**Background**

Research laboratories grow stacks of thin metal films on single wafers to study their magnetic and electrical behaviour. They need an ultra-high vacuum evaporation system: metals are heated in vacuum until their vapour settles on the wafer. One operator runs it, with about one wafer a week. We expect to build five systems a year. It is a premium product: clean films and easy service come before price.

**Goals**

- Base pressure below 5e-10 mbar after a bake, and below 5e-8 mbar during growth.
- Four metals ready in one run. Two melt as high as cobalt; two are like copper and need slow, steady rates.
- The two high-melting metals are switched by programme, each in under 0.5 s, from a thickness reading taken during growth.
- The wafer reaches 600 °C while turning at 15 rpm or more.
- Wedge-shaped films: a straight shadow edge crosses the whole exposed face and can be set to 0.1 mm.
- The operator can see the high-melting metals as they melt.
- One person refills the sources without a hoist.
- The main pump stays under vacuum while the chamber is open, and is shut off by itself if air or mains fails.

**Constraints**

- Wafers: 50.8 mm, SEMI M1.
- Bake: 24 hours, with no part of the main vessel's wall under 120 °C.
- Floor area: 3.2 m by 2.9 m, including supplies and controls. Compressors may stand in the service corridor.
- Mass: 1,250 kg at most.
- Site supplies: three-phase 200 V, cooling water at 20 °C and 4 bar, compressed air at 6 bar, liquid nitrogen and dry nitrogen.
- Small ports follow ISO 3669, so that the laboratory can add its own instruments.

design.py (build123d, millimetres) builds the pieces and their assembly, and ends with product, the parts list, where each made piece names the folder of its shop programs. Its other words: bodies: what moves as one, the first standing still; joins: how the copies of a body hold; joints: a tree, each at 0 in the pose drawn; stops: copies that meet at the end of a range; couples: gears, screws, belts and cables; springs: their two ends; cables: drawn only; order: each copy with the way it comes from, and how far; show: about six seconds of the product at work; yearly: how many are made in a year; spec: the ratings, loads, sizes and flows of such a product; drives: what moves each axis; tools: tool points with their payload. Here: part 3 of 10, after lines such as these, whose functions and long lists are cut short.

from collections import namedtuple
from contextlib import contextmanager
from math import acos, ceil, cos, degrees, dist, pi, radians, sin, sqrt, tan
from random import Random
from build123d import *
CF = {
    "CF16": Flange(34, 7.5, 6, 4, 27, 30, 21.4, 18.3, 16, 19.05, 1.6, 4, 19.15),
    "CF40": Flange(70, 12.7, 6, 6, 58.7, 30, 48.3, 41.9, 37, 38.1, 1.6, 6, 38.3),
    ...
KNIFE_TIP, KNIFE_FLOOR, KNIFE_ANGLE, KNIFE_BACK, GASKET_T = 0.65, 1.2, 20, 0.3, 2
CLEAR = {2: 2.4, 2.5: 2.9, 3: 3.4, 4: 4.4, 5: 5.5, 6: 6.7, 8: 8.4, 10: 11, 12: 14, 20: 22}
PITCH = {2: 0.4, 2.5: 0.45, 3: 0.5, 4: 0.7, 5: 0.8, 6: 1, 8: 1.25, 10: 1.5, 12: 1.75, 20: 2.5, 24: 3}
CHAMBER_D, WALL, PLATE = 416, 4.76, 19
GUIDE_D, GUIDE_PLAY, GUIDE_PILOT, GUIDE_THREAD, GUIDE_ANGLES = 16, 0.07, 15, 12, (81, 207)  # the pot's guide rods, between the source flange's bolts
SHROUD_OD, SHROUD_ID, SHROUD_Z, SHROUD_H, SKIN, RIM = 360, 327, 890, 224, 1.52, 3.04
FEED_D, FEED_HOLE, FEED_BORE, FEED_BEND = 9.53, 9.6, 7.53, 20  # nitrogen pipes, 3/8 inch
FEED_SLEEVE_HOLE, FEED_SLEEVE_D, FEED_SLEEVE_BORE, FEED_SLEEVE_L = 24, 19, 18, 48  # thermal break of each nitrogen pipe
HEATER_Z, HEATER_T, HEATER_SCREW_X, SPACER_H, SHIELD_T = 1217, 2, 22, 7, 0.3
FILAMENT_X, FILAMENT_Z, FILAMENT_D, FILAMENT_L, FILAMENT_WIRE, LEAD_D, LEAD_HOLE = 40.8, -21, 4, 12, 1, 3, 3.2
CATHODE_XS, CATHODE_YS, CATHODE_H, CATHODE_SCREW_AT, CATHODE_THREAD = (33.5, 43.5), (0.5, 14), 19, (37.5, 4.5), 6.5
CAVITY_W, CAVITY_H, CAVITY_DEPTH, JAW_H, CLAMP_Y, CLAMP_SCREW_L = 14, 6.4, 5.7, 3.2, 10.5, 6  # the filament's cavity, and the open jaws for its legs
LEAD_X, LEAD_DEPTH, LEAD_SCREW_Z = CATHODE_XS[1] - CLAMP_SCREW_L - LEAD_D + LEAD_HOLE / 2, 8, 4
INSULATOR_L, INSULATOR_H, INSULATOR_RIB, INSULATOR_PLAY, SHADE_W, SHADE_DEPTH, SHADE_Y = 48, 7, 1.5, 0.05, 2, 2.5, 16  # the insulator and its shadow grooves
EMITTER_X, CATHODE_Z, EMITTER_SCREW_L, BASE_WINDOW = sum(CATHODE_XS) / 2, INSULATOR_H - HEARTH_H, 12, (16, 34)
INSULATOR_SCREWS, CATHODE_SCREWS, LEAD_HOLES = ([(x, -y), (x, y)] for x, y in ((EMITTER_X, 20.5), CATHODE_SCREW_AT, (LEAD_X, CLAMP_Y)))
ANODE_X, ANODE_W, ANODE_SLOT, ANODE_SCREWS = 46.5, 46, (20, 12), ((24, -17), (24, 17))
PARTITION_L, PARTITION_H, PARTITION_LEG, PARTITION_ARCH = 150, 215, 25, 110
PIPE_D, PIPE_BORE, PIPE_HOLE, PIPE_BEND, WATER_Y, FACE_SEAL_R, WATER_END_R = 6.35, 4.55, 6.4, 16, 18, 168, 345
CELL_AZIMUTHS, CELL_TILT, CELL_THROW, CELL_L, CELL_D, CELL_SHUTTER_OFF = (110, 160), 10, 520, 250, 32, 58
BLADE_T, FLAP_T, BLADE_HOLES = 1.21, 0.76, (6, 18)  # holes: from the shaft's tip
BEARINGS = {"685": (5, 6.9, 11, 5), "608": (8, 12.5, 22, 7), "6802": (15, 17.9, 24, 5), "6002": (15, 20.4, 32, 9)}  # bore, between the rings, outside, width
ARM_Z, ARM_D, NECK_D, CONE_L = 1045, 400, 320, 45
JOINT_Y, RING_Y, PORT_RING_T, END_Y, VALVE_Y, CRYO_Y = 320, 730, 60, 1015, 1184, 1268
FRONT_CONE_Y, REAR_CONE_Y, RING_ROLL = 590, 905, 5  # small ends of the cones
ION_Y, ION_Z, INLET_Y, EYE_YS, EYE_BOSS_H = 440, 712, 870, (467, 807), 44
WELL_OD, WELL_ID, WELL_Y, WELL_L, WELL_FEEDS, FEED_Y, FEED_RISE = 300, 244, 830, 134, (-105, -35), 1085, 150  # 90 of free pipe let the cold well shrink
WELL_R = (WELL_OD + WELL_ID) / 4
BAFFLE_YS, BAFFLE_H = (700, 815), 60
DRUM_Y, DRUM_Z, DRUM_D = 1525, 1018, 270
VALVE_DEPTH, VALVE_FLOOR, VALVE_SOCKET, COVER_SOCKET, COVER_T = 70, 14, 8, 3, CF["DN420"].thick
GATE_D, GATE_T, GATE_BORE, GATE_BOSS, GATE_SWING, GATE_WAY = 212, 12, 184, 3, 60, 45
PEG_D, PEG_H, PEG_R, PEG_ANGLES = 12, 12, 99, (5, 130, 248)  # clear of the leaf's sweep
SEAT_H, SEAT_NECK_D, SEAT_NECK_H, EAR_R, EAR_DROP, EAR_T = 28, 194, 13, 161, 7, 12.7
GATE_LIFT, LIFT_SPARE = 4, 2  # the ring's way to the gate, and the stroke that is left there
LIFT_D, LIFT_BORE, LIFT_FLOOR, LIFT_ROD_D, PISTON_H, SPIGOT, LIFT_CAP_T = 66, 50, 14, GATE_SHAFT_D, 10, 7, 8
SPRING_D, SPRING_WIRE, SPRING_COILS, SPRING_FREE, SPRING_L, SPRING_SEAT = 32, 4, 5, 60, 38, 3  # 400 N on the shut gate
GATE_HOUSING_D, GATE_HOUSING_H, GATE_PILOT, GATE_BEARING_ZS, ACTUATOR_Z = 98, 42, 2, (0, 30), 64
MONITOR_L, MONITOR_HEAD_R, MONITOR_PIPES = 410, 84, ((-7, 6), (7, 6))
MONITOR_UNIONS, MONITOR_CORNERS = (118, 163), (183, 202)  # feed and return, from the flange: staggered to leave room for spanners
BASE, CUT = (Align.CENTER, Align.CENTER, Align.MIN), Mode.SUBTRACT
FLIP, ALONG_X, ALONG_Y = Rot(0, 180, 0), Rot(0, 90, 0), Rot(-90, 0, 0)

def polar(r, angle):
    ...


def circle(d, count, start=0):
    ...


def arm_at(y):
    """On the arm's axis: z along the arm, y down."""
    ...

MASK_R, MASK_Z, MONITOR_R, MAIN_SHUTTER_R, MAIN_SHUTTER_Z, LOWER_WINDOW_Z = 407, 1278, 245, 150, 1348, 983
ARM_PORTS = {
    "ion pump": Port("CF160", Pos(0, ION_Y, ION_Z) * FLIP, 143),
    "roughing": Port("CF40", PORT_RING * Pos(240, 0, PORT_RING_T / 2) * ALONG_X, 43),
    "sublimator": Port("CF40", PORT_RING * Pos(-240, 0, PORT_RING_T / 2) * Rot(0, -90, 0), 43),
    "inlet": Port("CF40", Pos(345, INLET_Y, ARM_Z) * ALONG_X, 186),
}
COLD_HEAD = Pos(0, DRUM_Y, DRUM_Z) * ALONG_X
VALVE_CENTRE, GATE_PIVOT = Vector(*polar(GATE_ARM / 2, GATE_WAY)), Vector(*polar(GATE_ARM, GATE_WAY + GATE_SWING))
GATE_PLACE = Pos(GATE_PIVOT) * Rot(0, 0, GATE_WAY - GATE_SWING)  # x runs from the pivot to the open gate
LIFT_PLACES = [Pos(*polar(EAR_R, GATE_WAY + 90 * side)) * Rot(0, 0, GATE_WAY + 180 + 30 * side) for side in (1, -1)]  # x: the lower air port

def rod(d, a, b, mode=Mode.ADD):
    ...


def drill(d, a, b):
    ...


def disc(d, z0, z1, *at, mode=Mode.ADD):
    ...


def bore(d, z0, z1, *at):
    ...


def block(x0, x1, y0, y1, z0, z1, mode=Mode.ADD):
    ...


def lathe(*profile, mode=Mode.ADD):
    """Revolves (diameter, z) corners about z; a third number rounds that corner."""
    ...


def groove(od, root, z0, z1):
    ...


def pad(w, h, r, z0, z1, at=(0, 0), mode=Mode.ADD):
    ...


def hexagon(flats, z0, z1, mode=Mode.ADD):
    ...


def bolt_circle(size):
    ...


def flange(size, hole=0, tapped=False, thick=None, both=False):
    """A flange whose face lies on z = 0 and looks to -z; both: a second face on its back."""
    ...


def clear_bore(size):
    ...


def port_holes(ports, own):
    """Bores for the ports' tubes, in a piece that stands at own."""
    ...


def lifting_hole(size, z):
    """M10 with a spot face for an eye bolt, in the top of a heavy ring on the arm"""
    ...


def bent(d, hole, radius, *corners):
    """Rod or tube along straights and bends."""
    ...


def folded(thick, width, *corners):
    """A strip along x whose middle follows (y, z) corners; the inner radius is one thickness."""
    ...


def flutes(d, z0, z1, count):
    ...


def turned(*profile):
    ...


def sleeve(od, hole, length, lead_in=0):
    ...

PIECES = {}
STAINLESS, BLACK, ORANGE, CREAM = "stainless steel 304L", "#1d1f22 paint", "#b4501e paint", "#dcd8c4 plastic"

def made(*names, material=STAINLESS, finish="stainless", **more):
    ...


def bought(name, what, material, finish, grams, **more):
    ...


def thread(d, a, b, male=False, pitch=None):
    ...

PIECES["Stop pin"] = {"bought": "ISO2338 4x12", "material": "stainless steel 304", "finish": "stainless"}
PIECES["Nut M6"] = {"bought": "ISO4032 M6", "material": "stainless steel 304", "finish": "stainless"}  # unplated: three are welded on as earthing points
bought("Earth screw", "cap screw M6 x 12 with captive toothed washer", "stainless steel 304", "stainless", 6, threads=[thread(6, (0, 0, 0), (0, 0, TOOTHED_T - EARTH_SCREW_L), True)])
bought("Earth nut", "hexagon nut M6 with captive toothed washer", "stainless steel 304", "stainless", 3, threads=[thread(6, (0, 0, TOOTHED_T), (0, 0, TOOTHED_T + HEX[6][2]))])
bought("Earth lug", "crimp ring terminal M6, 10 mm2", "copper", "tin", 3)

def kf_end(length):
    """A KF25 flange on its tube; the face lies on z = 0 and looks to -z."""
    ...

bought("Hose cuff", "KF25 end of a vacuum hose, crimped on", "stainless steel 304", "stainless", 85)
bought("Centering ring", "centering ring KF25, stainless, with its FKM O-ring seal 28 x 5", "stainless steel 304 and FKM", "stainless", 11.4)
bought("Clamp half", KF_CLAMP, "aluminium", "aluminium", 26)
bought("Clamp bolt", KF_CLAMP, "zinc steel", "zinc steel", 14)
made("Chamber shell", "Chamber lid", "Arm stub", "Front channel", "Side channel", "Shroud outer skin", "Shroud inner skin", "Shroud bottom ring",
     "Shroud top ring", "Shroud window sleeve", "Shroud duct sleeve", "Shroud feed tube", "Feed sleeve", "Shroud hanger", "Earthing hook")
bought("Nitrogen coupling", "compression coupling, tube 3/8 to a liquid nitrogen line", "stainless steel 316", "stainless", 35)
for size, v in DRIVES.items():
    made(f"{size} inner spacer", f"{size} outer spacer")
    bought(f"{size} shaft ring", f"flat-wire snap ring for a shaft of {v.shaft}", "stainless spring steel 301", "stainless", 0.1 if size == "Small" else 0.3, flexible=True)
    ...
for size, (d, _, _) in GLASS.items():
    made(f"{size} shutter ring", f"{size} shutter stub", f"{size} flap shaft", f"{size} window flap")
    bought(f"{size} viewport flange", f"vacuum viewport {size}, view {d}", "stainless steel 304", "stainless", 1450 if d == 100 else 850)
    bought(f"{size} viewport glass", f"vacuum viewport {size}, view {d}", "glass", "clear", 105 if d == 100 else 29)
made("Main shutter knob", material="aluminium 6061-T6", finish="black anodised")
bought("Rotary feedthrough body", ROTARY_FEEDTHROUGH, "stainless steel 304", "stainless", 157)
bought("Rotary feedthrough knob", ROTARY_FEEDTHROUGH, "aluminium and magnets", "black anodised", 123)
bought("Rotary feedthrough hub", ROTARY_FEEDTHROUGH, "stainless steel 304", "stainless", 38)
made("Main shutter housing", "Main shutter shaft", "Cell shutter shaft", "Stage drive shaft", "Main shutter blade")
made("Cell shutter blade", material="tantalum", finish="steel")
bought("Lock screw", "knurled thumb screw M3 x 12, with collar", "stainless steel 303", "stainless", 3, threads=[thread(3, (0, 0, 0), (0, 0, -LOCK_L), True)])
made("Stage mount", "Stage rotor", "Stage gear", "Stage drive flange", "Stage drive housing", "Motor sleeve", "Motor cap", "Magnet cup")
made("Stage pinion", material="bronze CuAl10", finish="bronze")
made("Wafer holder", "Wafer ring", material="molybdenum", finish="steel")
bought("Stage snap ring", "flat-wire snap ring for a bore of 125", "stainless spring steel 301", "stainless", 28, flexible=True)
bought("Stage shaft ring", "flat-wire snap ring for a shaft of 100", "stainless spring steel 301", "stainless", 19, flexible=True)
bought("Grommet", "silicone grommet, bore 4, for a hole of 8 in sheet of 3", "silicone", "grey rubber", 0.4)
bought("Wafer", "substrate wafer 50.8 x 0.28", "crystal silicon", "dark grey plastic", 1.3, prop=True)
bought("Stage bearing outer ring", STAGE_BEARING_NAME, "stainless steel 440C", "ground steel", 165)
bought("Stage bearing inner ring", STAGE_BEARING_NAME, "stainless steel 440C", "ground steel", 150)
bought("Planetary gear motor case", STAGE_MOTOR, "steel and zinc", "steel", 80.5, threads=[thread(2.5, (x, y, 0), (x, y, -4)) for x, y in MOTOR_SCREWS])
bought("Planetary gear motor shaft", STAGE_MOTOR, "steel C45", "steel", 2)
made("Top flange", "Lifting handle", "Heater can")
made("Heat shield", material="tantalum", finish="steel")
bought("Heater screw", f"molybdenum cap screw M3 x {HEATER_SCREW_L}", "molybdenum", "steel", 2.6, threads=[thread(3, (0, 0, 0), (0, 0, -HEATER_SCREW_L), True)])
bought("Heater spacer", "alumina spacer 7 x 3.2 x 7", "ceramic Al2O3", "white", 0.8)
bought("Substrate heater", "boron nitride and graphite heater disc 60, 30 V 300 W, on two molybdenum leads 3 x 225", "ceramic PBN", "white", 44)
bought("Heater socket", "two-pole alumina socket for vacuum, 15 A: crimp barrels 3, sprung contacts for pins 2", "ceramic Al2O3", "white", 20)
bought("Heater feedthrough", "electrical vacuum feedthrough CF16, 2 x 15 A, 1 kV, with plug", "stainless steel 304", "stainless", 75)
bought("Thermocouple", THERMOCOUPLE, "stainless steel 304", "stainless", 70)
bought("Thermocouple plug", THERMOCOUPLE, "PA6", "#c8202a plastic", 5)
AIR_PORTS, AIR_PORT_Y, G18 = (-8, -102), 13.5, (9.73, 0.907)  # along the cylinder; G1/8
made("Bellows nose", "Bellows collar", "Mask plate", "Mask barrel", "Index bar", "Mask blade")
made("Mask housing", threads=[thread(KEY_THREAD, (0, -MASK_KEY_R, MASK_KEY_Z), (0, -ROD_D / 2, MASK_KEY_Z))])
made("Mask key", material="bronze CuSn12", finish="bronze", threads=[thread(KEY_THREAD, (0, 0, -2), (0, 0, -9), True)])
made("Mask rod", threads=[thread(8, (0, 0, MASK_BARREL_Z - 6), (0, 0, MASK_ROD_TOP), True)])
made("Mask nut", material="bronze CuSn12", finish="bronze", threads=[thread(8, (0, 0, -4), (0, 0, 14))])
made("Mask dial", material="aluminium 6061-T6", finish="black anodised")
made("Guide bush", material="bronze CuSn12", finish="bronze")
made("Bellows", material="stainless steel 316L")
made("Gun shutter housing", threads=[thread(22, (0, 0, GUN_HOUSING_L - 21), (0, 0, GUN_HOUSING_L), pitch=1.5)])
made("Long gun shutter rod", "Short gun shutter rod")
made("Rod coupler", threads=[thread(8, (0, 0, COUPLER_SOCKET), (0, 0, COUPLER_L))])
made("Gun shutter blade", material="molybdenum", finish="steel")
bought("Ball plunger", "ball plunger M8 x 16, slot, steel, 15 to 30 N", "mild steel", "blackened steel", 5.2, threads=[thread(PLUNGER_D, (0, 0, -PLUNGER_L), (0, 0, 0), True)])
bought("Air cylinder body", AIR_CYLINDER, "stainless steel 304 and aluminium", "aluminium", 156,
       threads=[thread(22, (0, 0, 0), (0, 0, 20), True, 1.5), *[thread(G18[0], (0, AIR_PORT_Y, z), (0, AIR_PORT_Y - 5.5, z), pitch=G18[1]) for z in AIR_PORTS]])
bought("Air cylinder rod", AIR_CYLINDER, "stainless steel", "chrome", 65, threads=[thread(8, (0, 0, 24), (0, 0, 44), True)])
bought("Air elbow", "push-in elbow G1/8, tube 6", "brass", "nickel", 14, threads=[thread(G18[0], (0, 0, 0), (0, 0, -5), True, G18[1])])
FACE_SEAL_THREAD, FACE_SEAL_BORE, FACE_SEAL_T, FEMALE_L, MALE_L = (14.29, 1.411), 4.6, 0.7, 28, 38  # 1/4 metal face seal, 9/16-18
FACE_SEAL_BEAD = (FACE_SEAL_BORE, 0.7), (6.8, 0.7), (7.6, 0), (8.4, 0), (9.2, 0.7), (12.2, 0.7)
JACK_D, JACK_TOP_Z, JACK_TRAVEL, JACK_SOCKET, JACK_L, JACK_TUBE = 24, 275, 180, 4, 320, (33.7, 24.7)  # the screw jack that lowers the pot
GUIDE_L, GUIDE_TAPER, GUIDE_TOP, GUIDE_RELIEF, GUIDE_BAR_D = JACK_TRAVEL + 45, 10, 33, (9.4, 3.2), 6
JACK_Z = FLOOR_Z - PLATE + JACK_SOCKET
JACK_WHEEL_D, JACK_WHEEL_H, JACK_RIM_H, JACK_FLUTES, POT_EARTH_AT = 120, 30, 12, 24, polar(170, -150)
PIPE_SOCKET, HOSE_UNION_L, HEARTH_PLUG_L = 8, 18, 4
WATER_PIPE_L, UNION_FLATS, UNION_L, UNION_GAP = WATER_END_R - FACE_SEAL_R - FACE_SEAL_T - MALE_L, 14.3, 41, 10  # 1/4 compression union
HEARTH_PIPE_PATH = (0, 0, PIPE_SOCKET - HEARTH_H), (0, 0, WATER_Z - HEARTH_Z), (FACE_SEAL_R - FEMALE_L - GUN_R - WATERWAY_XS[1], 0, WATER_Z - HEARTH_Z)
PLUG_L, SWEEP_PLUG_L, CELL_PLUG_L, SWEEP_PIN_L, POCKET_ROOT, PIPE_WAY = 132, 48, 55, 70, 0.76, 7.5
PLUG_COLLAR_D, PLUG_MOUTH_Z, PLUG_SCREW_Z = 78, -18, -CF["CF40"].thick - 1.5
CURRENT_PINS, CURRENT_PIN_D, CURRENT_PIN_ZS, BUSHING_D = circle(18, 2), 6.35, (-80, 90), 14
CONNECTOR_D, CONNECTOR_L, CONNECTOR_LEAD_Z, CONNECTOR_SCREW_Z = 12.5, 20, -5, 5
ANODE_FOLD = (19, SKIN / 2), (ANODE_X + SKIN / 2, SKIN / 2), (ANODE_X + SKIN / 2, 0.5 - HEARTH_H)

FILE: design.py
def make_emitter_insulator():
    """It bridges the base's window, behind the anode. Two ribs hold the cathode blocks in line; a groove with shaded walls lies between each block and earth."""
    (back, front), half = CATHODE_XS, INSULATOR_L / 2
    xs, top = (back - INSULATOR_RIB, front + INSULATOR_RIB), INSULATOR_H + INSULATOR_RIB
    with BuildPart() as insulator:
        block(*xs, -half, half, 0, INSULATOR_H)
        block(*xs, -SHADE_Y, SHADE_Y, INSULATOR_H, top)
        block(back - INSULATOR_PLAY, front + INSULATOR_PLAY, -half, half, INSULATOR_H, top, CUT)
        for y in (-SHADE_Y, SHADE_Y):
            block(*xs, y - SHADE_W / 2, y + SHADE_W / 2, INSULATOR_H - SHADE_DEPTH, top, CUT)
        bore(CLEAR[3], 0, INSULATOR_H, *INSULATOR_SCREWS, *CATHODE_SCREWS)
        bore(LEAD_HOLE + 0.8, 0, INSULATOR_H, *LEAD_HOLES)
    return insulator.part


def make_cathode_block():
    """Half of the cavity whose lips focus the beam. The filament's leg is laid into the open jaw from the front, against a step, which sets the coil's depth."""
    front, axis = CATHODE_XS[1], FILAMENT_Z - CATHODE_Z
    with BuildPart() as cathode:
        block(*CATHODE_XS, *CATHODE_YS, 0, CATHODE_H)
        with BuildSketch(Plane.YZ.offset(front)):
            with Locations((0, axis)):
                RectangleRounded(CAVITY_W, CAVITY_H, JAW_H / 2)
        extrude(amount=-CAVITY_DEPTH, mode=CUT)
        block(front - CAVITY_DEPTH, front, *CATHODE_YS, axis, axis + JAW_H, CUT)
        block(FILAMENT_X - FILAMENT_WIRE / 2, front, *CATHODE_YS, axis - FILAMENT_WIRE / 2, axis, CUT)
        bore(3, axis + JAW_H, CATHODE_H, (FILAMENT_X, CLAMP_Y))
        bore(3, 0, CATHODE_THREAD, CATHODE_SCREW_AT)
        bore(LEAD_HOLE, 0, LEAD_DEPTH, (LEAD_X, CLAMP_Y))
        drill(3, (LEAD_X, CLAMP_Y, LEAD_SCREW_Z), (front, CLAMP_Y, LEAD_SCREW_Z))
    return cathode.part


def make_opposite_cathode_block():
    with BuildPart() as cathode:
        add(make_cathode_block())
        mirror(about=Plane.XZ, mode=Mode.REPLACE)
    return cathode.part


def make_filament():
    tip = CATHODE_YS[1]  # flush with the blocks' sides, which centres the coil
    half = [(FILAMENT_D, FILAMENT_L / 2), (FILAMENT_WIRE, FILAMENT_L / 2), (FILAMENT_WIRE, tip), (0, tip)]
    return turned(*half, *[(d, -z) for d, z in reversed(half)])


def make_anode():
    """A hood from the hearth's top down to the base: it hides the emitter from vapour and beam, and lifts off for a new filament. Its y is the gun's x."""
    with BuildPart() as anode:
        folded(SKIN, ANODE_W, *ANODE_FOLD)
        bore(CLEAR[3], 0, SKIN, *[(y, x) for x, y in ANODE_SCREWS])
        with BuildSketch(Plane.XZ.offset(-ANODE_X)):
            with Locations((0, FILAMENT_Z)):
                RectangleRounded(*ANODE_SLOT, 2)
        extrude(amount=-SKIN, mode=CUT)
    return anode.part


def make_source_partition():
    """Keeps what one gun's shutter throws back out of the other's pocket; gas passes between its legs."""
    with BuildPart() as wall:
        block(-PARTITION_L / 2, PARTITION_L / 2, 0, PARTITION_H, -RIM / 2, RIM / 2)
        fillet(wall.edges().filter_by(Axis.Z).group_by(Axis.Y)[-1], 10)
        pad(PARTITION_L - 2 * PARTITION_LEG, 2 * PARTITION_ARCH, 10, -RIM, RIM, mode=CUT)
    return wall.part


def make_electrical_feedthrough_flange():
    with BuildPart() as plate:
        flange("CF40")
        bore(BUSHING_D, 0, CF["CF40"].thick, *CURRENT_PINS)
    return plate.part


def make_electrical_feedthrough_insulators():
    with BuildPart() as bushings:
        disc(BUSHING_D, -4, 46.7, *CURRENT_PINS)
        bore(CURRENT_PIN_D, *CURRENT_PIN_ZS, *CURRENT_PINS)
    return bushings.part


def make_electrical_feedthrough_conductors():
    with BuildPart() as pins:
        disc(CURRENT_PIN_D, *CURRENT_PIN_ZS, *CURRENT_PINS)
    return pins.part


def make_lead_connector():
    """Its origin lies on the pin's tip. A set screw grips the pin; the lead is crimped in, and leaves along y."""
    with BuildPart() as barrel:
        add(Pos(0, 0, -CONNECTOR_L / 2) * sleeve(CONNECTOR_D, 0, CONNECTOR_L, 0.8))
        bore(CURRENT_PIN_D, 0, CONNECTOR_L)
        drill(LEAD_D, (0, -LEAD_D, CONNECTOR_LEAD_Z), (0, CONNECTOR_D, CONNECTOR_LEAD_Z))
        drill(3, (0, 0, CONNECTOR_SCREW_Z), (0, CONNECTOR_D, CONNECTOR_SCREW_Z))
    return barrel.part


def make_hearth_pipe():
    with BuildPart() as pipe:
        bent(PIPE_D, PIPE_BORE, PIPE_BEND, *HEARTH_PIPE_PATH)
    return pipe.part


def make_water_flange():
    with BuildPart() as plate:
        flange("CF63")
        bore(PIPE_HOLE, 0, CF["CF63"].thick, (-WATER_Y, 0), (WATER_Y, 0))
    return plate.part


def make_water_pipe():
    return sleeve(PIPE_D, PIPE_BORE, WATER_PIPE_L)


def make_face_seal_female():
    """Weld gland and nut; the bead lies on z = 0 and looks to -z."""
    with BuildPart() as gland:
        hexagon(19.05, -12.4, 8.2)
        bore(FACE_SEAL_THREAD[0], -12.4, 5)
        lathe(*FACE_SEAL_BEAD, (12.2, 6), (PIPE_D, 10), (PIPE_D, FEMALE_L), (FACE_SEAL_BORE, FEMALE_L))
        bore(FACE_SEAL_BORE, 0, FEMALE_L)
    return gland.part


def make_face_seal_male():
    with BuildPart() as gland:
        lathe(*FACE_SEAL_BEAD, (FACE_SEAL_THREAD[0], 2), (FACE_SEAL_THREAD[0], 15), (PIPE_D, 15), (PIPE_D, MALE_L), (FACE_SEAL_BORE, MALE_L))
        hexagon(15.9, 14, 20)
        bore(FACE_SEAL_BORE, 0, MALE_L)
    return gland.part


def make_face_seal_gasket():
    return sleeve(11.9, 5.6, FACE_SEAL_T)


def make_tube_union():
    end, stop = UNION_L / 2, UNION_GAP / 2
    with BuildPart() as union:
        disc(11, -end, end)
        hexagon(12.7, -2.5, 2.5)
        for z in (-end, end - 12.7):
            hexagon(UNION_FLATS, z, z + 12.7)
        bore(PIPE_BORE, -end, end)
        for z0, z1 in ((-end, -stop), (stop, end)):
            bore(PIPE_D, z0, z1)
    return union.part


def make_hose_union():
    with BuildPart() as union:
        disc(11, -10, HOSE_UNION_L)
        for z0, z1 in ((-10, -1), (6, 16)):
            hexagon(UNION_FLATS, z0, z1)
        bore(PIPE_D, -10, 0)
        bore(PIPE_BORE, 0, HOSE_UNION_L)
    return union.part


def make_high_voltage_plug():
    """An earthed can; its origin lies on the feedthrough's face. Its collar sits on both flanges, which carry and earth it, and a screw behind them locks it."""
    with BuildPart() as plug:
        lathe((CF["CF40"].od, PLUG_MOUTH_Z), (PLUG_COLLAR_D, PLUG_MOUTH_Z), (PLUG_COLLAR_D, 19), (70, 23), (70, 94), (74, 96), (74, 104), (26, 110), (22, PLUG_L), (0, PLUG_L),
              (0, 60), (62, 60), (62, 17), (71, 17), (71, 10), (CF["CF40"].od, 10))
        bore(CURRENT_PIN_D, 60, CURRENT_PIN_ZS[1] + 2, *CURRENT_PINS)
        drill(3, (0, 0, PLUG_SCREW_Z), (0, -PLUG_COLLAR_D, PLUG_SCREW_Z))
    return plug.part


CELL_PINS, CELL_PIN_D, CELL_BASE_Z, CELL_BASE_H, CELL_VENT_D, CRUCIBLE_H = circle(14, 4, 45), 2, 136, 10, 10, 50
CAGE_D, CAGE_L, CAGE_RING_H, CAGE_COLLAR, CAGE_WIRE, CAGE_HOLE = 27, 50, 4, 1.5, 0.8, 1
CELL_FLOOR, CELL_VENT_ZS, PIN_GUIDE_T, FLOOR_SHIELD_H, FLOOR_SHIELD_LEG = 4, (30, 110), 4, 15, 12.4
FLOOR_SHIELD_FOLD = [(side * FLOOR_SHIELD_LEG, z) for side, z in ((-1, 0), (-1, FLOOR_SHIELD_H - SHIELD_T / 2), (1, FLOOR_SHIELD_H - SHIELD_T / 2), (1, 0))]
CAGE_HOLES, CELL_PIN_Z = circle(24, 24, 97.5), CELL_BASE_Z + CELL_FLOOR + CAGE_L - 2  # 1.5 m of wire, 2 ohms when hot
CAGE_Z = CELL_BASE_Z + CELL_FLOOR + CAGE_L + CAGE_COLLAR / 2  # middle of the lower ring, which a tantalum tube holds off the steel base


def make_cell_feedthrough():
    with BuildPart() as feed:
        flange("CF40")
        lathe((0, 12), (26, 12), (26, 45), (14, CELL_PLUG_L), (0, CELL_PLUG_L))
        disc(CELL_PIN_D, -CELL_PIN_Z, 2, *CELL_PINS)
    return feed.part


def make_cell_stem():
    with BuildPart() as stem:
        add(sleeve(25.4, 23.4, CELL_BASE_Z + KNIFE_FLOOR))
        for z in CELL_VENT_ZS:
            drill(CELL_VENT_D, (-15, 0, z), (15, 0, z))
    return stem.part


def make_cell_base():
    with BuildPart() as base:
        lathe((0, 0), (CELL_D, 0), (CELL_D, 2), (CELL_D - 2 * SHIELD_T, 2), (CELL_D - 2 * SHIELD_T, CELL_BASE_H - 1), (30.4, CELL_BASE_H),
              (CAGE_D + 1, CELL_BASE_H), (CAGE_D + 1, CELL_FLOOR), (0, CELL_FLOOR))
        bore(4, 0, CELL_FLOOR, *CELL_PINS)
    return base.part


def make_cell_pin_guide():
    """Keeps the four pins in the middle of their holes in base and shields."""
    with BuildPart() as guide:
        disc(CAGE_D, 0, PIN_GUIDE_T)
        bore(CELL_PIN_D + 0.2, 0, PIN_GUIDE_T, *CELL_PINS)
    return guide.part


def make_cell_floor_shield():
    """Two of them stand crosswise on their legs, between heater and base."""
    flat = FLOOR_SHIELD_LEG - 1
    with BuildPart() as shield:
        disc(CAGE_D - 0.2, FLOOR_SHIELD_H - SHIELD_T, FLOOR_SHIELD_H)
        block(-CAGE_D, CAGE_D, -flat, flat, 0, FLOOR_SHIELD_H, Mode.INTERSECT)
        folded(SHIELD_T, 8, *FLOOR_SHIELD_FOLD)
        bore(4, 0, FLOOR_SHIELD_H, *CELL_PINS)
    return shield.part


def make_cell_shield():
    return sleeve(CELL_D, CELL_D - 2 * SHIELD_T, CELL_L - CELL_BASE_Z - 3)


def make_cage_ring():
    """Spaces the heater's wires; its collar carries the inner shield."""
    half = [(21, CAGE_RING_H / 2), (CAGE_D, CAGE_RING_H / 2), (CAGE_D, CAGE_COLLAR / 2), (CELL_D - 1, CAGE_COLLAR / 2)]
    with BuildPart() as ring:
        lathe(*half, *[(d, -z) for d, z in reversed(half)])
        bore(CAGE_HOLE, -CAGE_RING_H, CAGE_RING_H, *CAGE_HOLES)
    return ring.part


def make_cage_shield():
    return sleeve(CAGE_D + 0.2 + 2 * SHIELD_T, CAGE_D + 0.2, CAGE_L)


def make_cell_heater():
    """One wire, threaded up and down through both rings; it hangs in the upper one and grows downward."""
    low, high, r = -CAGE_RING_H / 2 - 0.5, CAGE_L + CAGE_COLLAR + CAGE_RING_H / 2 - 0.5, dist(*CAGE_HOLES[:2]) / 2
    with BuildPart() as heater:
        with BuildLine() as path:
            for k, hole in enumerate(CAGE_HOLES):
                Line((*hole, low - 2 * (k in (0, len(CAGE_HOLES) - 1))), (*hole, high))
            for k, (a, b) in enumerate(zip(CAGE_HOLES, CAGE_HOLES[1:])):
                z, crown = (low, low - r) if k % 2 else (high, high + r)
                ThreePointArc((*a, z), ((a[0] + b[0]) / 2, (a[1] + b[1]) / 2, crown), (*b, z))
        with BuildSketch(Plane((*CAGE_HOLES[0], low - 2))):
            Circle(CAGE_WIRE / 2)
        sweep(path=path.wire())
    return heater.part


def make_crucible():
    return turned((0, -CRUCIBLE_H), (17, -CRUCIBLE_H), (20, -1), (CELL_D, -1), (CELL_D, 0), (18, 0), (15, 1 - CRUCIBLE_H), (0, 1 - CRUCIBLE_H))


def make_cell_charge():
    return sleeve(14, 0, 16)


CURRENT_FEEDTHROUGH = "electrical vacuum feedthrough CF40, 2 x 150 A, 5 kV"
made("Pot shell", "Pot floor", "Source partition", "Gun post", "Gun base", "Hearth pipe", "Water flange", "Water pipe", "Cell stem", "Cell base")
made("Jack spindle", threads=[thread(JACK_D, (0, 0, -JACK_L), (0, 0, JACK_TOP_Z + JACK_WHEEL_H + JACK_TRAVEL - JACK_Z), True)])
made("Jack wheel", material="bronze CuSn12", finish="bronze", threads=[thread(JACK_D, (0, 0, 0), (0, 0, JACK_WHEEL_H))])
made("Guide rod", material="bronze CuAl10", finish="bronze", threads=[thread(GUIDE_THREAD, (0, 0, GUIDE_TOP), (0, 0, GUIDE_PILOT + GUIDE_RELIEF[1]), True)])
made("Jack post", material="mild steel S235", finish=BLACK)
made("Hearth", "Hearth plug", material="copper OFHC", finish="copper")
made("Pole plate", "Sweep core", material="stainless steel 430")
made("Sweep coil", material="copper winding", finish="copper")
made("Hearth liner", material="graphite", finish="#3a3a3c plastic")
bought("Charge", "evaporation slug, cobalt 99.95%", "nickel alloy 200", "steel", 20, prop=True)
bought("Sweep feedthrough", "electrical vacuum feedthrough CF40, 4 x 5 A, with plug", "stainless steel 304", "stainless", 390)
made("Emitter insulator", material="ceramic Al2O3", finish="white")
made("Cathode block", "Opposite cathode block", material="molybdenum", finish="steel")
made("Anode", "Cell shield", "Cage shield", "Cell floor shield", material="tantalum", finish="steel")
made("Cage ring", "Cell pin guide", material="ceramic BN", finish="white")
made("Crucible", material="ceramic PBN", finish="white")
bought("Gun magnet", "alnico block magnet 50 x 22 x 18, calibrated to 11.2 mT within 0.1 between the poles, at the filament", "steel", "steel", 145)
bought("Filament", "tungsten gun filament 6 V 25 A", "tungsten", "steel", 1.5)
bought("Filament screw", "molybdenum set screw M3 x 6", "molybdenum", "steel", 0.35, threads=[thread(3, (0, 0, 0), (0, 0, -CLAMP_SCREW_L), True)])
bought("Emitter screw", "vented molybdenum cap screw M3 x 12", "molybdenum", "steel", 1.4, threads=[thread(3, (0, 0, 0), (0, 0, -EMITTER_SCREW_L), True)])
bought("Tube union", "compression tube union 1/4, metal ferrules", "stainless steel 316", "stainless", 38)
bought("Face seal female", "face seal gland and nut 1/4, tube 6.35, 28 long", "stainless steel 316", "stainless", 33, threads=[thread(FACE_SEAL_THREAD[0], (0, 0, -12.4), (0, 0, -1), pitch=FACE_SEAL_THREAD[1])])
bought("Face seal male", "face seal male weld connector 1/4, tube 6.35, 38 long", "stainless steel 316", "stainless", 27, threads=[thread(FACE_SEAL_THREAD[0], (0, 0, 2), (0, 0, 13), True, FACE_SEAL_THREAD[1])])
bought("Face seal gasket", "metal seal gasket 1/4 face seal", "stainless steel 316", "silver", 0.48)
bought("Hose union", "compression union, tube 1/4 to hose 8", "brass", "brass", 18)
bought("Electrical feedthrough flange", CURRENT_FEEDTHROUGH, "stainless steel 304", "stainless", 289)
bought("Electrical feedthrough insulators", CURRENT_FEEDTHROUGH, "ceramic", "white", 40.6)
bought("Electrical feedthrough conductors", CURRENT_FEEDTHROUGH, "copper", "copper", 96)
bought("Lead connector", "right-angle screw connector for vacuum, pin 6.35 to crimped wire 3, 50 A", "copper", "copper", 18,
       threads=[thread(3, *[(0, d / 2, CONNECTOR_SCREW_Z) for d in (CURRENT_PIN_D, CONNECTOR_D)])])
bought("High voltage plug", "shielded plug 2 x 30 A, 5 kV, for CF40, with earthing collar and interlock contact", "PTFE and aluminium", "aluminium", 720,
       threads=[thread(3, *[(0, -d / 2, PLUG_SCREW_Z) for d in (PLUG_COLLAR_D, CF["CF40"].od)])])
bought("Cell feedthrough", "electrical vacuum feedthrough CF40, 2 x 15 A and thermocouple pair, with plug", "stainless steel 304", "stainless", 400)
PIECES["Cell heater"] = {"bought": "tantalum heating wire 0.8 x 1500, 30 V 400 W", "material": "tantalum", "finish": "steel", "flexible": True}
bought("Cell charge", "evaporation slug, copper 99.999%", "copper", "copper", 22, prop=True)

# ---------------------------------------------------------------- thickness monitor, gauges, small valves
CRYSTAL_Z, CRYSTAL_SEAT, COAX_HOLE, COVER_SCREWS = -20, 14.2, 9, ((-9, -29), (9, -11))
HEAD_W, HEAD_FACE_Y, CROSSWAY_Z, MONITOR_PLUG_L = 24, -5, -24, 2.5
CRYSTAL_T, SEAT_DEPTH, RETAINER_FLOOR, CONTACT_D, CONTACT_T, SIGNAL_HOLE = 0.3, 6, 1.5, 11, 2, 2.5
SIGNAL_Y = HEAD_FACE_Y + SEAT_DEPTH - RETAINER_FLOOR - CONTACT_T / 2
COAX_AT, COAX_ZS, ELBOW_DROP = (0, -9), (-8, 28), 38
ELBOW_PATHS = [((0, 0, union + UNION_GAP / 2), (0, 0, corner), (0, -ELBOW_DROP, corner)) for union, corner in zip(MONITOR_UNIONS, MONITOR_CORNERS)]
BRACKET_AT, BRACKET_T, BRACKET_FOOT, TERMINAL_W, TERMINAL_GRIP = 310, 25, -56, 28, 7
HANGER_Z, OSCILLATOR_SIZE, OSCILLATOR_Y, OSCILLATOR_INPUT_Y = 85, (50, 66, 28), -78, -22
OSCILLATOR_SCREWS = [(0, OSCILLATOR_Y + side * 20) for side in (1, -1)]
ROUGHING_OUTLET, ROUGHING_L, GAUGE_PLUG_L, ROUGH_GAUGE_L, ANALYSER_L = Pos(95, 0, 52) * ALONG_X, 123, 150, 90, 84


def make_monitor_flange():
    with BuildPart() as plate:
        flange("CF40")
        bore(PIPE_HOLE, 0, CF["CF40"].thick, *MONITOR_PIPES)
        bore(COAX_HOLE, 0, CF["CF40"].thick, COAX_AT)
    return plate.part


def make_coaxial_feedthrough():
    return turned((0, COAX_ZS[0]), (COAX_HOLE, COAX_ZS[0]), (COAX_HOLE, CF["CF40"].thick), (12, CF["CF40"].thick), (12, COAX_ZS[1]), (0, COAX_ZS[1]))


def monitor_pipe(union):
    return sleeve(PIPE_D, PIPE_BORE, MONITOR_R + MONITOR_L - MONITOR_HEAD_R + PIPE_SOCKET + union - UNION_GAP / 2)


def make_monitor_pipe():
    return monitor_pipe(MONITOR_UNIONS[0])


def make_monitor_return_pipe():
    return monitor_pipe(MONITOR_UNIONS[1])


def make_monitor_head():
    """The pipes enter at z = 0; the crystal looks down, to -y."""
    with BuildPart() as head:
        block(-HEAD_W / 2, HEAD_W / 2, HEAD_FACE_Y, 11, -32, 0)
        bore(PIPE_HOLE, -PIPE_SOCKET, 0, *MONITOR_PIPES)
        bore(4.5, CROSSWAY_Z - 4, 0, *MONITOR_PIPES)
        drill(4, (*MONITOR_PIPES[0], CROSSWAY_Z), (HEAD_W / 2, MONITOR_PIPES[0][1], CROSSWAY_Z))
        drill(CRYSTAL_SEAT, (0, HEAD_FACE_Y, CRYSTAL_Z), (0, HEAD_FACE_Y + SEAT_DEPTH, CRYSTAL_Z))  # for a 14 mm monitor crystal and its retainer
        bore(SIGNAL_HOLE, CRYSTAL_Z, 0, (0, SIGNAL_Y))
        for x, z in COVER_SCREWS:
            drill(2, (x, HEAD_FACE_Y, z), (x, HEAD_FACE_Y + 5, z))
    return head.part


def make_monitor_plug():
    return sleeve(3.95, 0, MONITOR_PLUG_L)


def make_crystal():
    return sleeve(14, 0, CRYSTAL_T)

def make_crystal_retainer():
    """Insulates the contact from the head; the signal wire enters through its wall."""
    z = RETAINER_FLOOR + CONTACT_T / 2
    with BuildPart() as cup:
        disc(CRYSTAL_SEAT - 0.1, 0, SEAT_DEPTH - CRYSTAL_T - 0.2)
        bore(CONTACT_D, RETAINER_FLOOR, SEAT_DEPTH)
        drill(SIGNAL_HOLE, (0, CONTACT_D / 2 - 0.5, z), (0, CRYSTAL_SEAT, z))
    return cup.part


def make_crystal_contact():
    """Three leaves press the back electrode, and so the earthed front one on the cover; they are drawn upright, and stand 1 higher when free"""
    with BuildPart() as contact:
        disc(CONTACT_D, RETAINER_FLOOR, RETAINER_FLOOR + CONTACT_T)
        with Locations((0, 0, RETAINER_FLOOR)), PolarLocations(CONTACT_D / 2 - 0.8, 3):
            Box(0.15, 2.5, SEAT_DEPTH - RETAINER_FLOOR - CRYSTAL_T, align=BASE)
    return contact.part


def make_crystal_cover():
    with BuildPart() as cover:
        pad(24, 24, 2, 0, FLAP_T, (0, CRYSTAL_Z))
        bore(8, 0, FLAP_T, (0, CRYSTAL_Z))
        bore(CLEAR[2], 0, FLAP_T, *COVER_SCREWS)
    return cover.part


def monitor_elbow(path):
    with BuildPart() as elbow:
        bent(PIPE_D, PIPE_BORE, PIPE_BEND, *path)
    return elbow.part


def make_monitor_elbow():
    return monitor_elbow(ELBOW_PATHS[0])


def make_monitor_return_elbow():
    return monitor_elbow(ELBOW_PATHS[1])


def make_monitor_bracket():
    with BuildPart() as bracket:
        disc(56, 0, BRACKET_T)
        block(-TERMINAL_W / 2, TERMINAL_W / 2, BRACKET_FOOT, 0, 0, BRACKET_T)
        fillet(bracket.edges().filter_by(Axis.Z).filter_by_position(Axis.Y, -28, -1), 7)
        bore(CF["CF40"].socket, 0, BRACKET_T)
        drill(4, (0, BRACKET_FOOT, BRACKET_T / 2), (0, BRACKET_FOOT + 12, BRACKET_T / 2))
    return bracket.part


def make_monitor_web():
    with BuildPart() as web:
        block(0, 58, 0, 32, 0, RIM)
    return web.part


def make_tape_terminal():
    with BuildPart() as terminal:
        pad(TERMINAL_W, TERMINAL_W, 5, 0, TERMINAL_W)
        bore(CLEAR[4], 0, TERMINAL_W)
        bore(8, TERMINAL_GRIP, TERMINAL_W)
    return terminal.part


def make_oscillator_hanger():
    with BuildPart() as hanger:
        pad(27, 120, 4, 0, RIM, (0, -46))
        bore(PIPE_HOLE, 0, RIM, *MONITOR_PIPES)
        bore(8, 0, RIM, COAX_AT)
        bore(CLEAR[3], 0, RIM, *OSCILLATOR_SCREWS)
    return hanger.part


def make_oscillator_case():
    wide, high, deep = OSCILLATOR_SIZE
    with BuildPart() as case:
        pad(wide, high, 2, 0, deep, (0, OSCILLATOR_Y))
        pad(wide - 1, high - 1, 2, deep, deep + 2, (0, OSCILLATOR_Y))  # lid
        rod(11, (0, OSCILLATOR_Y, deep / 2), (0, OSCILLATOR_INPUT_Y, deep / 2))
        bore(3, 0, 8, *OSCILLATOR_SCREWS)
    return case.part


def make_ion_gauge():
    with BuildPart() as gauge:
        flange("CF40")
        disc(30, 12, 34)
        lathe((22, 2), (24, 2), (24, -65), (22, -65))
    return gauge.part


def make_ion_gauge_plug():
    return turned((30, 19), (68, 19), (68, 62), (64, 64), (64, 68), (68, 70), (68, 80), (52, 84), (52, 104), (48, 106), (52, 108), (52, 128), (24, 142), (16, GAUGE_PLUG_L),
                  (0, GAUGE_PLUG_L), (0, 34), (30, 34))


def make_rough_gauge():
    with BuildPart() as gauge:
        flange("CF16")
        disc(19, 7, 30)
        bore(16, 0, 28)
    return gauge.part


def make_rough_gauge_head():
    with BuildPart() as head:
        pad(33, 33, 4, 26, 84)
        block(-13.5, 13.5, -6, 6, 84, ROUGH_GAUGE_L)
        bore(19, 26, 30)
    return head.part


def make_gas_analyser():
    with BuildPart() as analyser:
        flange("CF40")
        disc(38, 12, 36)
        disc(28, -58, 2)
    return analyser.part


def make_gas_analyser_head():
    return turned((38, 24), (84, 24), (84, ANALYSER_L - 4), (78, ANALYSER_L), (0, ANALYSER_L), (0, 36), (38, 36))


def make_burst_disc():
    """Vents the chamber, away from the operator, if a nitrogen jacket cracks or a gas inlet is left open"""
    with BuildPart() as relief:
        flange("CF40")
        disc(34, 12, 34)
        for z0, z1 in ((0, 15), (15.3, 32)):  # the membrane lies between
            bore(25, z0, z1)
        for x, y in circle(40, 6):
            drill(11, (0, 0, 24), (x, y, 24))
    return relief.part


def make_vent_valve():
    with BuildPart() as valve:
        flange("CF16")
        lathe((0, 7), (18, 7), (18, 60), (10, 60), (10, 92), (0, 92))
        bore(8, 0, 40)
        bore(PIPE_BORE, 43, 92)  # the inlet, behind the shut seat
    return valve.part


def make_vent_valve_sleeve():
    with BuildPart() as grip:
        lathe((18, 28), (38, 28), (38, 66), (34, 68), (10, 68), (10, 60), (18, 60))
        for z in (31, 35, 39):
            groove(38, 36, z, z + 1.5)
    return grip.part


def make_leak_valve_body():
    with BuildPart() as valve:
        flange("CF40")
        lathe((0, 12), (40, 12), (40, 44), (62, 44), (62, 58), (44, 58), (44, 68), (0, 68))
        rod(PIPE_D, (0, 0, 30), (45, 0, 30))
        bore(10, 0, 40)
        bore(10, 50, 68)
        drill(PIPE_BORE, (8, 0, 30), (45, 0, 30))  # the inlet, behind the shut seat
    return valve.part


def make_leak_valve_knob():
    with BuildPart() as knob:
        lathe((0, 52), (10, 52), (10, 68), (36, 68), (36, 90), (24, 92), (24, 102), (0, 102))
        flutes(36, 70, 92, 12)
    return knob.part


def make_roughing_valve_body():
    x, _, z = ROUGHING_OUTLET.position
    with BuildPart() as valve:
        flange("CF40")
        disc(44, 12, 72)
        add(ROUGHING_OUTLET * FLIP * kf_end(20))
        rod(25, (0, 0, z), (x - 10, 0, z))
        bore(35, 0, 66)
        drill(22, (0, 0, z), (x, 0, z))
        lathe((0, 72), (46, 72), (46, 108), (50, 108), (50, ROUGHING_L - 3), (46, ROUGHING_L), (0, ROUGHING_L))  # actuator
    return valve.part


OSCILLATOR, ION_GAUGE, ANALYSER = "quartz monitor oscillator 6 MHz, 5 V", "nude ion gauge CF40, 1e-3 to 2e-11 mbar, with plug", "quadrupole gas analyser CF40, 24 V 20 W"
RETAINER = "ceramic retainer for a 14 mm monitor crystal, with gilt leaf contact"
ROUGH_GAUGE = "vacuum gauge CF16, Pirani, 24 V 1 W; its head comes off for the bake"
VENT_VALVE, LEAK_VALVE, ROUGHING_VALVE = "all-metal vent valve CF16, tube 1/4", "all-metal leak valve CF40", "vacuum angle valve CF40 to KF25, air to open"
made("Monitor flange", "Monitor pipe", "Monitor head", "Monitor plug", "Crystal cover", "Monitor elbow", "Monitor return pipe", "Monitor return elbow",
     "Monitor bracket", "Monitor web", "Oscillator hanger")
bought("Coaxial feedthrough", "weld-in coaxial vacuum feedthrough, BNC", "stainless steel 304", "stainless", 15)
bought("Crystal", "monitor crystal 14, 6 MHz", "quartz glass", "gold", 0.12)
bought("Crystal retainer", RETAINER, "ceramic Al2O3", "white", 1.8)
bought("Crystal contact", RETAINER, "bronze", "gold", 1.6)
bought("Burst disc", "all-metal burst disc CF40, 25 bore, opens at 0.5 bar over the room, with guard", "stainless steel 316", "stainless", 370)
bought("Tape terminal", "ceramic terminal block, 4 poles, 250 V 16 A", "ceramic steatite", CREAM, 45)
bought("Oscillator case", OSCILLATOR, "aluminium", ORANGE, 108, threads=[thread(3, (x, y, 0), (x, y, 8)) for x, y in OSCILLATOR_SCREWS])
bought("Ion gauge", ION_GAUGE, "stainless steel 304", "stainless", 380)
bought("Ion gauge plug", ION_GAUGE, "aluminium", "stainless", 350)
bought("Rough gauge", ROUGH_GAUGE, "stainless steel 304", "stainless", 66)
bought("Rough gauge head", ROUGH_GAUGE, "aluminium", "#2f5266 paint", 70)
bought("Gas analyser", ANALYSER, "stainless steel 304", "stainless", 600)
bought("Gas analyser head", ANALYSER, "aluminium", "aluminium", 550)
bought("Vent valve", VENT_VALVE, "stainless steel 304", "stainless", 145, threads=[thread(18, (0, 0, 28), (0, 0, 60), True, 1)])
bought("Vent valve sleeve", VENT_VALVE, "stainless steel 304", "stainless", 270, threads=[thread(18, (0, 0, 28), (0, 0, 60), pitch=1)])
bought("Leak valve body", LEAK_VALVE, "stainless steel 304", "stainless", 1000, threads=[thread(10, (0, 0, 50), (0, 0, 68), pitch=0.5)])
bought("Leak valve knob", LEAK_VALVE, "aluminium", "black anodised", 75, threads=[thread(10, (0, 0, 52), (0, 0, 68), True, 0.5)])
bought("Roughing valve body", ROUGHING_VALVE, "stainless steel 304", "stainless", 1000)

# ---------------------------------------------------------------- pumping arm, cold well, gate valve
LAND, DUCT_LAND = CF["DN400"].land, 20
REAR_NECK_Y = RING_Y + PORT_RING_T + LAND
WELL_HOLES, FEED_RUN = [polar(WELL_R, a) for a in WELL_FEEDS], FEED_Y - WELL_Y - RIM - WELL_L
STAY_W, STAY_T, STAY_ANGLES, STAY_Y = 40, 0.76, (40, 180), WELL_Y + WELL_L + 2 * RIM
FEED_PATH = (0, 0, 0), (0, 0, FEED_RUN), (0, -FEED_RISE, FEED_RUN)
VENT_HOSE_D, FOAM_D, FOAM_BORE, FOAM_PITCH, FOAM_PATH = 23, 48, 9, 15, ((0, 0, -90), (0, 0, 30), (-30, 0, 275), (-72, 0, 290))
DRUM, RELIEF_VALVE = arm_at(CRYO_Y).inverse() * COLD_HEAD, Pos(-DRUM_D / 2, 0, 203) * Rot(0, -54, 0)  # from the pump's flange; on the drum
PUMP_VALVES = Pos(0, 0, -150) * FLIP * Rot(0, 0, -135)  # on the drum's far end
PUMP_VALVES_OUTLET, PUMP_VALVES_L, PUMP_GAUGE_AT, PURGE_AT = Pos(50, 0, 80) * ALONG_X, 150, (0, -85, 30), (-70, 0, 30)
COLD_NECK_D, FIRST_STAGE, SECOND_STAGE = 188, 150, 60
GATE_Z = KNIFE_FLOOR - SEAT_H - GATE_LIFT - GATE_T  # the gate's back, from the cover's face
SEAL_GROOVE = 2, 3.2  # for a cord of 2.5: deep, wide
DOVETAIL_D, DOVETAIL_W, DOVETAIL_DEPTH, DOVETAIL_ANGLE, DROP_D = 199, 7, 3, 60, 7.4  # keeps the seal in the gate's face; the cutter's way in
HUB_SCREWS, LIFT_SCREWS = circle(30, 3), circle(58, 4, 45)
# Gate shaft and lift rods each pass two seals in the cover. The vane pump empties the room between them, so no air stands on the inner one
SEAL_ZS, GUARD_D, GUARD_W, GUARD_HOLE, GUARD_SEAT, GUARD_PORT_R = (6, COVER_T - 6), 24, 6, 4, 15, CF["DN420"].od / 2 - 1
GUARD_THREADS = (5, PITCH[5]), (5, PITCH[5]), G18
GUARDS = [place.position - VALVE_CENTRE for place in (GATE_PLACE, *LIFT_PLACES)]
ACTUATOR_SCREWS, ACTUATOR_PORTS = circle(50, 4, 45), ((0, 45, 36), (25, 37, 86), (-25, 37, 86))  # ISO 5211 F05; opening air, and both sides of the cam valve
ACTUATOR_SEAT_Z = ACTUATOR_Z - 7.5
ACTUATOR_TURN = Rot(0, 0, GATE_SWING / 2)  # it lies across the line to the pump
HOUSING_SCREWS, HOUSING_GRIP = [(x * 22.5, y * 37) for x in (-1, 1) for y in (-1, 1)], 46
CIRCLIP_Z, CIRCLIP_GROOVE = GATE_BEARING_ZS[1] + BEARINGS["6002"][3], (14.3, 1.1)  # DIN 471, 15 x 1
CIRCLIP_T, CIRCLIP_BACK, CIRCLIP_LUG, CIRCLIP_LUG_W, CIRCLIP_HOLE, CIRCLIP_GAP = 1, 2.2, 3.6, 3.4, 1.7, 3.3
GATE_JOURNAL, SEAT_LEAD_IN = BEARINGS["6002"][0] + 0.005, (1, 2.5)  # k5; for the neck's seal: wide, deep
PISTON_Z = LIFT_FLOOR + GATE_LIFT + LIFT_SPARE
LIFT_TOP, SPRING_Z = PISTON_Z + PISTON_H + 1 + SPIGOT, PISTON_Z + PISTON_H - SPRING_SEAT
LIFT_PORT_Z, DOME_Z = 8, SPRING_Z + SPRING_L + LIFT_CAP_T
FITTING_L, TEE_L, TEE_BRANCH, HELIUM_PORTS = 16, 26, (16, 0, 11), ((0, 0, 440), (82, -10, 430))
ION_PUMP_W, ION_MAGNET_W, ION_PUMP_YS, ION_SOCKET, SUBLIMATOR_L = 180, 95, (-80, 90), (0, -130, 200), 80
PISTON_SEAL_Z, SPIGOT_SEAL_Z, NECK_SEAL_Z = PISTON_Z + PISTON_H / 2, LIFT_TOP - SPIGOT / 2, SEAT_NECK_H - 3


def make_arm_tube():
    with BuildPart() as tube:
        add(sleeve(ARM_D, ARM_D - 2 * WALL, FRONT_CONE_Y - CONE_L - JOINT_Y - LAND))
        port_holes([ARM_PORTS["ion pump"]], arm_at(JOINT_Y + LAND))
    return tube.part


def make_arm_cone():
    return turned((NECK_D - 2 * WALL, 0), (NECK_D, 0), (ARM_D, CONE_L - 3), (ARM_D, CONE_L), (ARM_D - 2 * WALL, CONE_L), (NECK_D - 2 * WALL, 3))


def make_front_neck():
    return sleeve(NECK_D, NECK_D - 2 * WALL, RING_Y - LAND - FRONT_CONE_Y)


def make_rear_neck():
    with BuildPart() as tube:
        add(sleeve(NECK_D, NECK_D - 2 * WALL, REAR_CONE_Y - REAR_NECK_Y))
        port_holes([ARM_PORTS["inlet"]], arm_at(REAR_NECK_Y))
    return tube.part


def make_well_tube():
    return sleeve(ARM_D, ARM_D - 2 * WALL, END_Y - LAND - REAR_CONE_Y - CONE_L)


def make_baffle():
    """Shades wafer and gate from the sublimator's titanium."""
    with BuildPart() as baffle:
        disc(NECK_D - 2 * WALL - 0.2, 0, SKIN)
        block(-NECK_D, NECK_D, -BAFFLE_H / 2, BAFFLE_H / 2, 0, SKIN, Mode.INTERSECT)
    return baffle.part


def make_port_ring():
    with BuildPart() as ring:
        flange("DN320", clear_bore("DN320"), thick=PORT_RING_T, both=True)
        for side in (-1, 1):
            drill(clear_bore("CF40"), (0, 0, PORT_RING_T / 2), (side * 210, 0, PORT_RING_T / 2))
            drill(CF["CF40"].socket, (side * 191, 0, PORT_RING_T / 2), (side * 210, 0, PORT_RING_T / 2))
        lifting_hole("DN320", PORT_RING_T / 2)
    return ring.part


def make_end_plate():
    with BuildPart() as plate:
        flange("DN400", clear_bore("CF200"), tapped=True)
        bore(CF["CF200"].socket, DUCT_LAND, CF["DN400"].thick)
        bore(FEED_SLEEVE_HOLE, 0, CF["DN400"].thick, *WELL_HOLES)
        lifting_hole("DN400", CF["DN400"].thick / 2)
    return plate.part


def make_eye_boss():
    return turned((0, 0), (26, 0), (26, EYE_BOSS_H - 0.5), (25, EYE_BOSS_H), (12, EYE_BOSS_H), (12, EYE_BOSS_H - 25), (0, EYE_BOSS_H - 25))


def make_eye_bolt():
    with BuildPart() as eye:
        lathe((0, -20.5), (12, -20.5), (12, 0), (30, 0), (30, 4.5), (7, 10), (0, 10))
        with Locations(Location((0, 0, 26), (90, 0, 0))):
            Torus(21, 5.5)
        block(-20, 20, -20, 20, -1, 0, CUT)
        disc(12, -2, 1)
    return eye.part


def make_well_outer_skin():
    return sleeve(WELL_OD, WELL_OD - 2 * SKIN, WELL_L)


def make_well_inner_skin():
    return sleeve(WELL_ID + 2 * SKIN, WELL_ID, WELL_L)


def make_well_front_ring():
    return sleeve(WELL_OD, WELL_ID, RIM)


def make_well_rear_ring():
    with BuildPart() as ring:
        add(make_well_front_ring())
        bore(FEED_HOLE, 0, RIM, *WELL_HOLES)
    return ring.part


def make_well_stay():
    """Two carry the well from the end plate, on edge. Their faces look toward the feed pipes, so they give as the cold well shrinks that way; each lets in 2 W"""
    with BuildPart() as stay:
        block(0, END_Y + KNIFE_FLOOR - STAY_Y, -STAY_W / 2, STAY_W / 2, -STAY_T / 2, STAY_T / 2)
    return stay.part


def make_well_feed_pipe():
    with BuildPart() as pipe:
        bent(FEED_D, FEED_BORE, FEED_BEND, *FEED_PATH)
    return pipe.part


def make_vent_coupling():
    with BuildPart() as coupling:
        hexagon(28, -40, -6)
        disc(22, -6, 8)
        bore(FEED_D, -40, 0)
        bore(FEED_BORE, 0, 8)
    return coupling.part


def make_vent_collar():
    """Its ribbed sleeve keeps the hose from kinking."""
    with BuildPart() as collar:
        lathe((10, 8), (28, 8), (28, 60), (VENT_HOSE_D + 0.4, 60), (VENT_HOSE_D, 30), (10, 30))
        for z in (26, 38, 50):
            groove(28, 25, z, z + 7)
    return collar.part


def make_vent_hose():
    with BuildPart() as hose:
        bent(VENT_HOSE_D, 10, 300, (0, 0, 30), (0, 0, 75), (12, 0, 200), (-22, 0, 292))
    return hose.part


def make_insulated_hose():
    _, knee, top, end = (Vector(corner) for corner in FOAM_PATH)
    with BuildPart() as hose:
        bent(FOAM_D, FOAM_BORE, 40, *FOAM_PATH)
        add(Plane(end, z_dir=end - top) * turned((FOAM_BORE, 0), (FOAM_D, 0), (18, 24), (15, 44), (FOAM_BORE, 44)))
        for k in range(1, 15):  # the laps of its tape
            add(Plane(knee, z_dir=top - knee) * turned((FOAM_D + 1, k * FOAM_PITCH - 5), (FOAM_D + 1, k * FOAM_PITCH + 2), (FOAM_D - 3, k * FOAM_PITCH)), mode=CUT)
    return hose.part


def sealed_bore(d, z0, z1, *seals, play=0.1):
    """A running bore for a shaft of d, with grooves for O-rings of 2.5 cord."""
    bore(d + play, z0, z1)
    for z in seals:
        bore(d + 2 * SEAL_GROOVE[0], *seal_span(z))


def seal_span(z):
    return z - SEAL_GROOVE[1] / 2, z + SEAL_GROOVE[1] / 2


def piston_groove(d, z):
    """For an O-ring of 2.5 cord that runs in a bore of d."""
    groove(d, d - 2 * SEAL_GROOVE[0], *seal_span(z))


def make_valve_body():
    at = (VALVE_CENTRE.X, -VALVE_CENTRE.Y)  # the arm's axis
    with BuildPart() as body:
        flange("DN420", tapped=True, thick=VALVE_DEPTH)
        disc(CF["DN420"].bolt, 30, VALVE_DEPTH, *bolt_circle("DN420"))  # the tapped holes are blind
        bore(clear_bore("DN420"), 0, VALVE_DEPTH - VALVE_FLOOR)
        bore(GATE_BORE, 0, VALVE_DEPTH, at)
        bore(CF["CF200"].socket, VALVE_DEPTH - VALVE_SOCKET, VALVE_DEPTH, at)
        lifting_hole("DN420", VALVE_DEPTH - VALVE_FLOOR)
    return body.part


def make_gate_peg():
    return sleeve(PEG_D, 0, PEG_H)
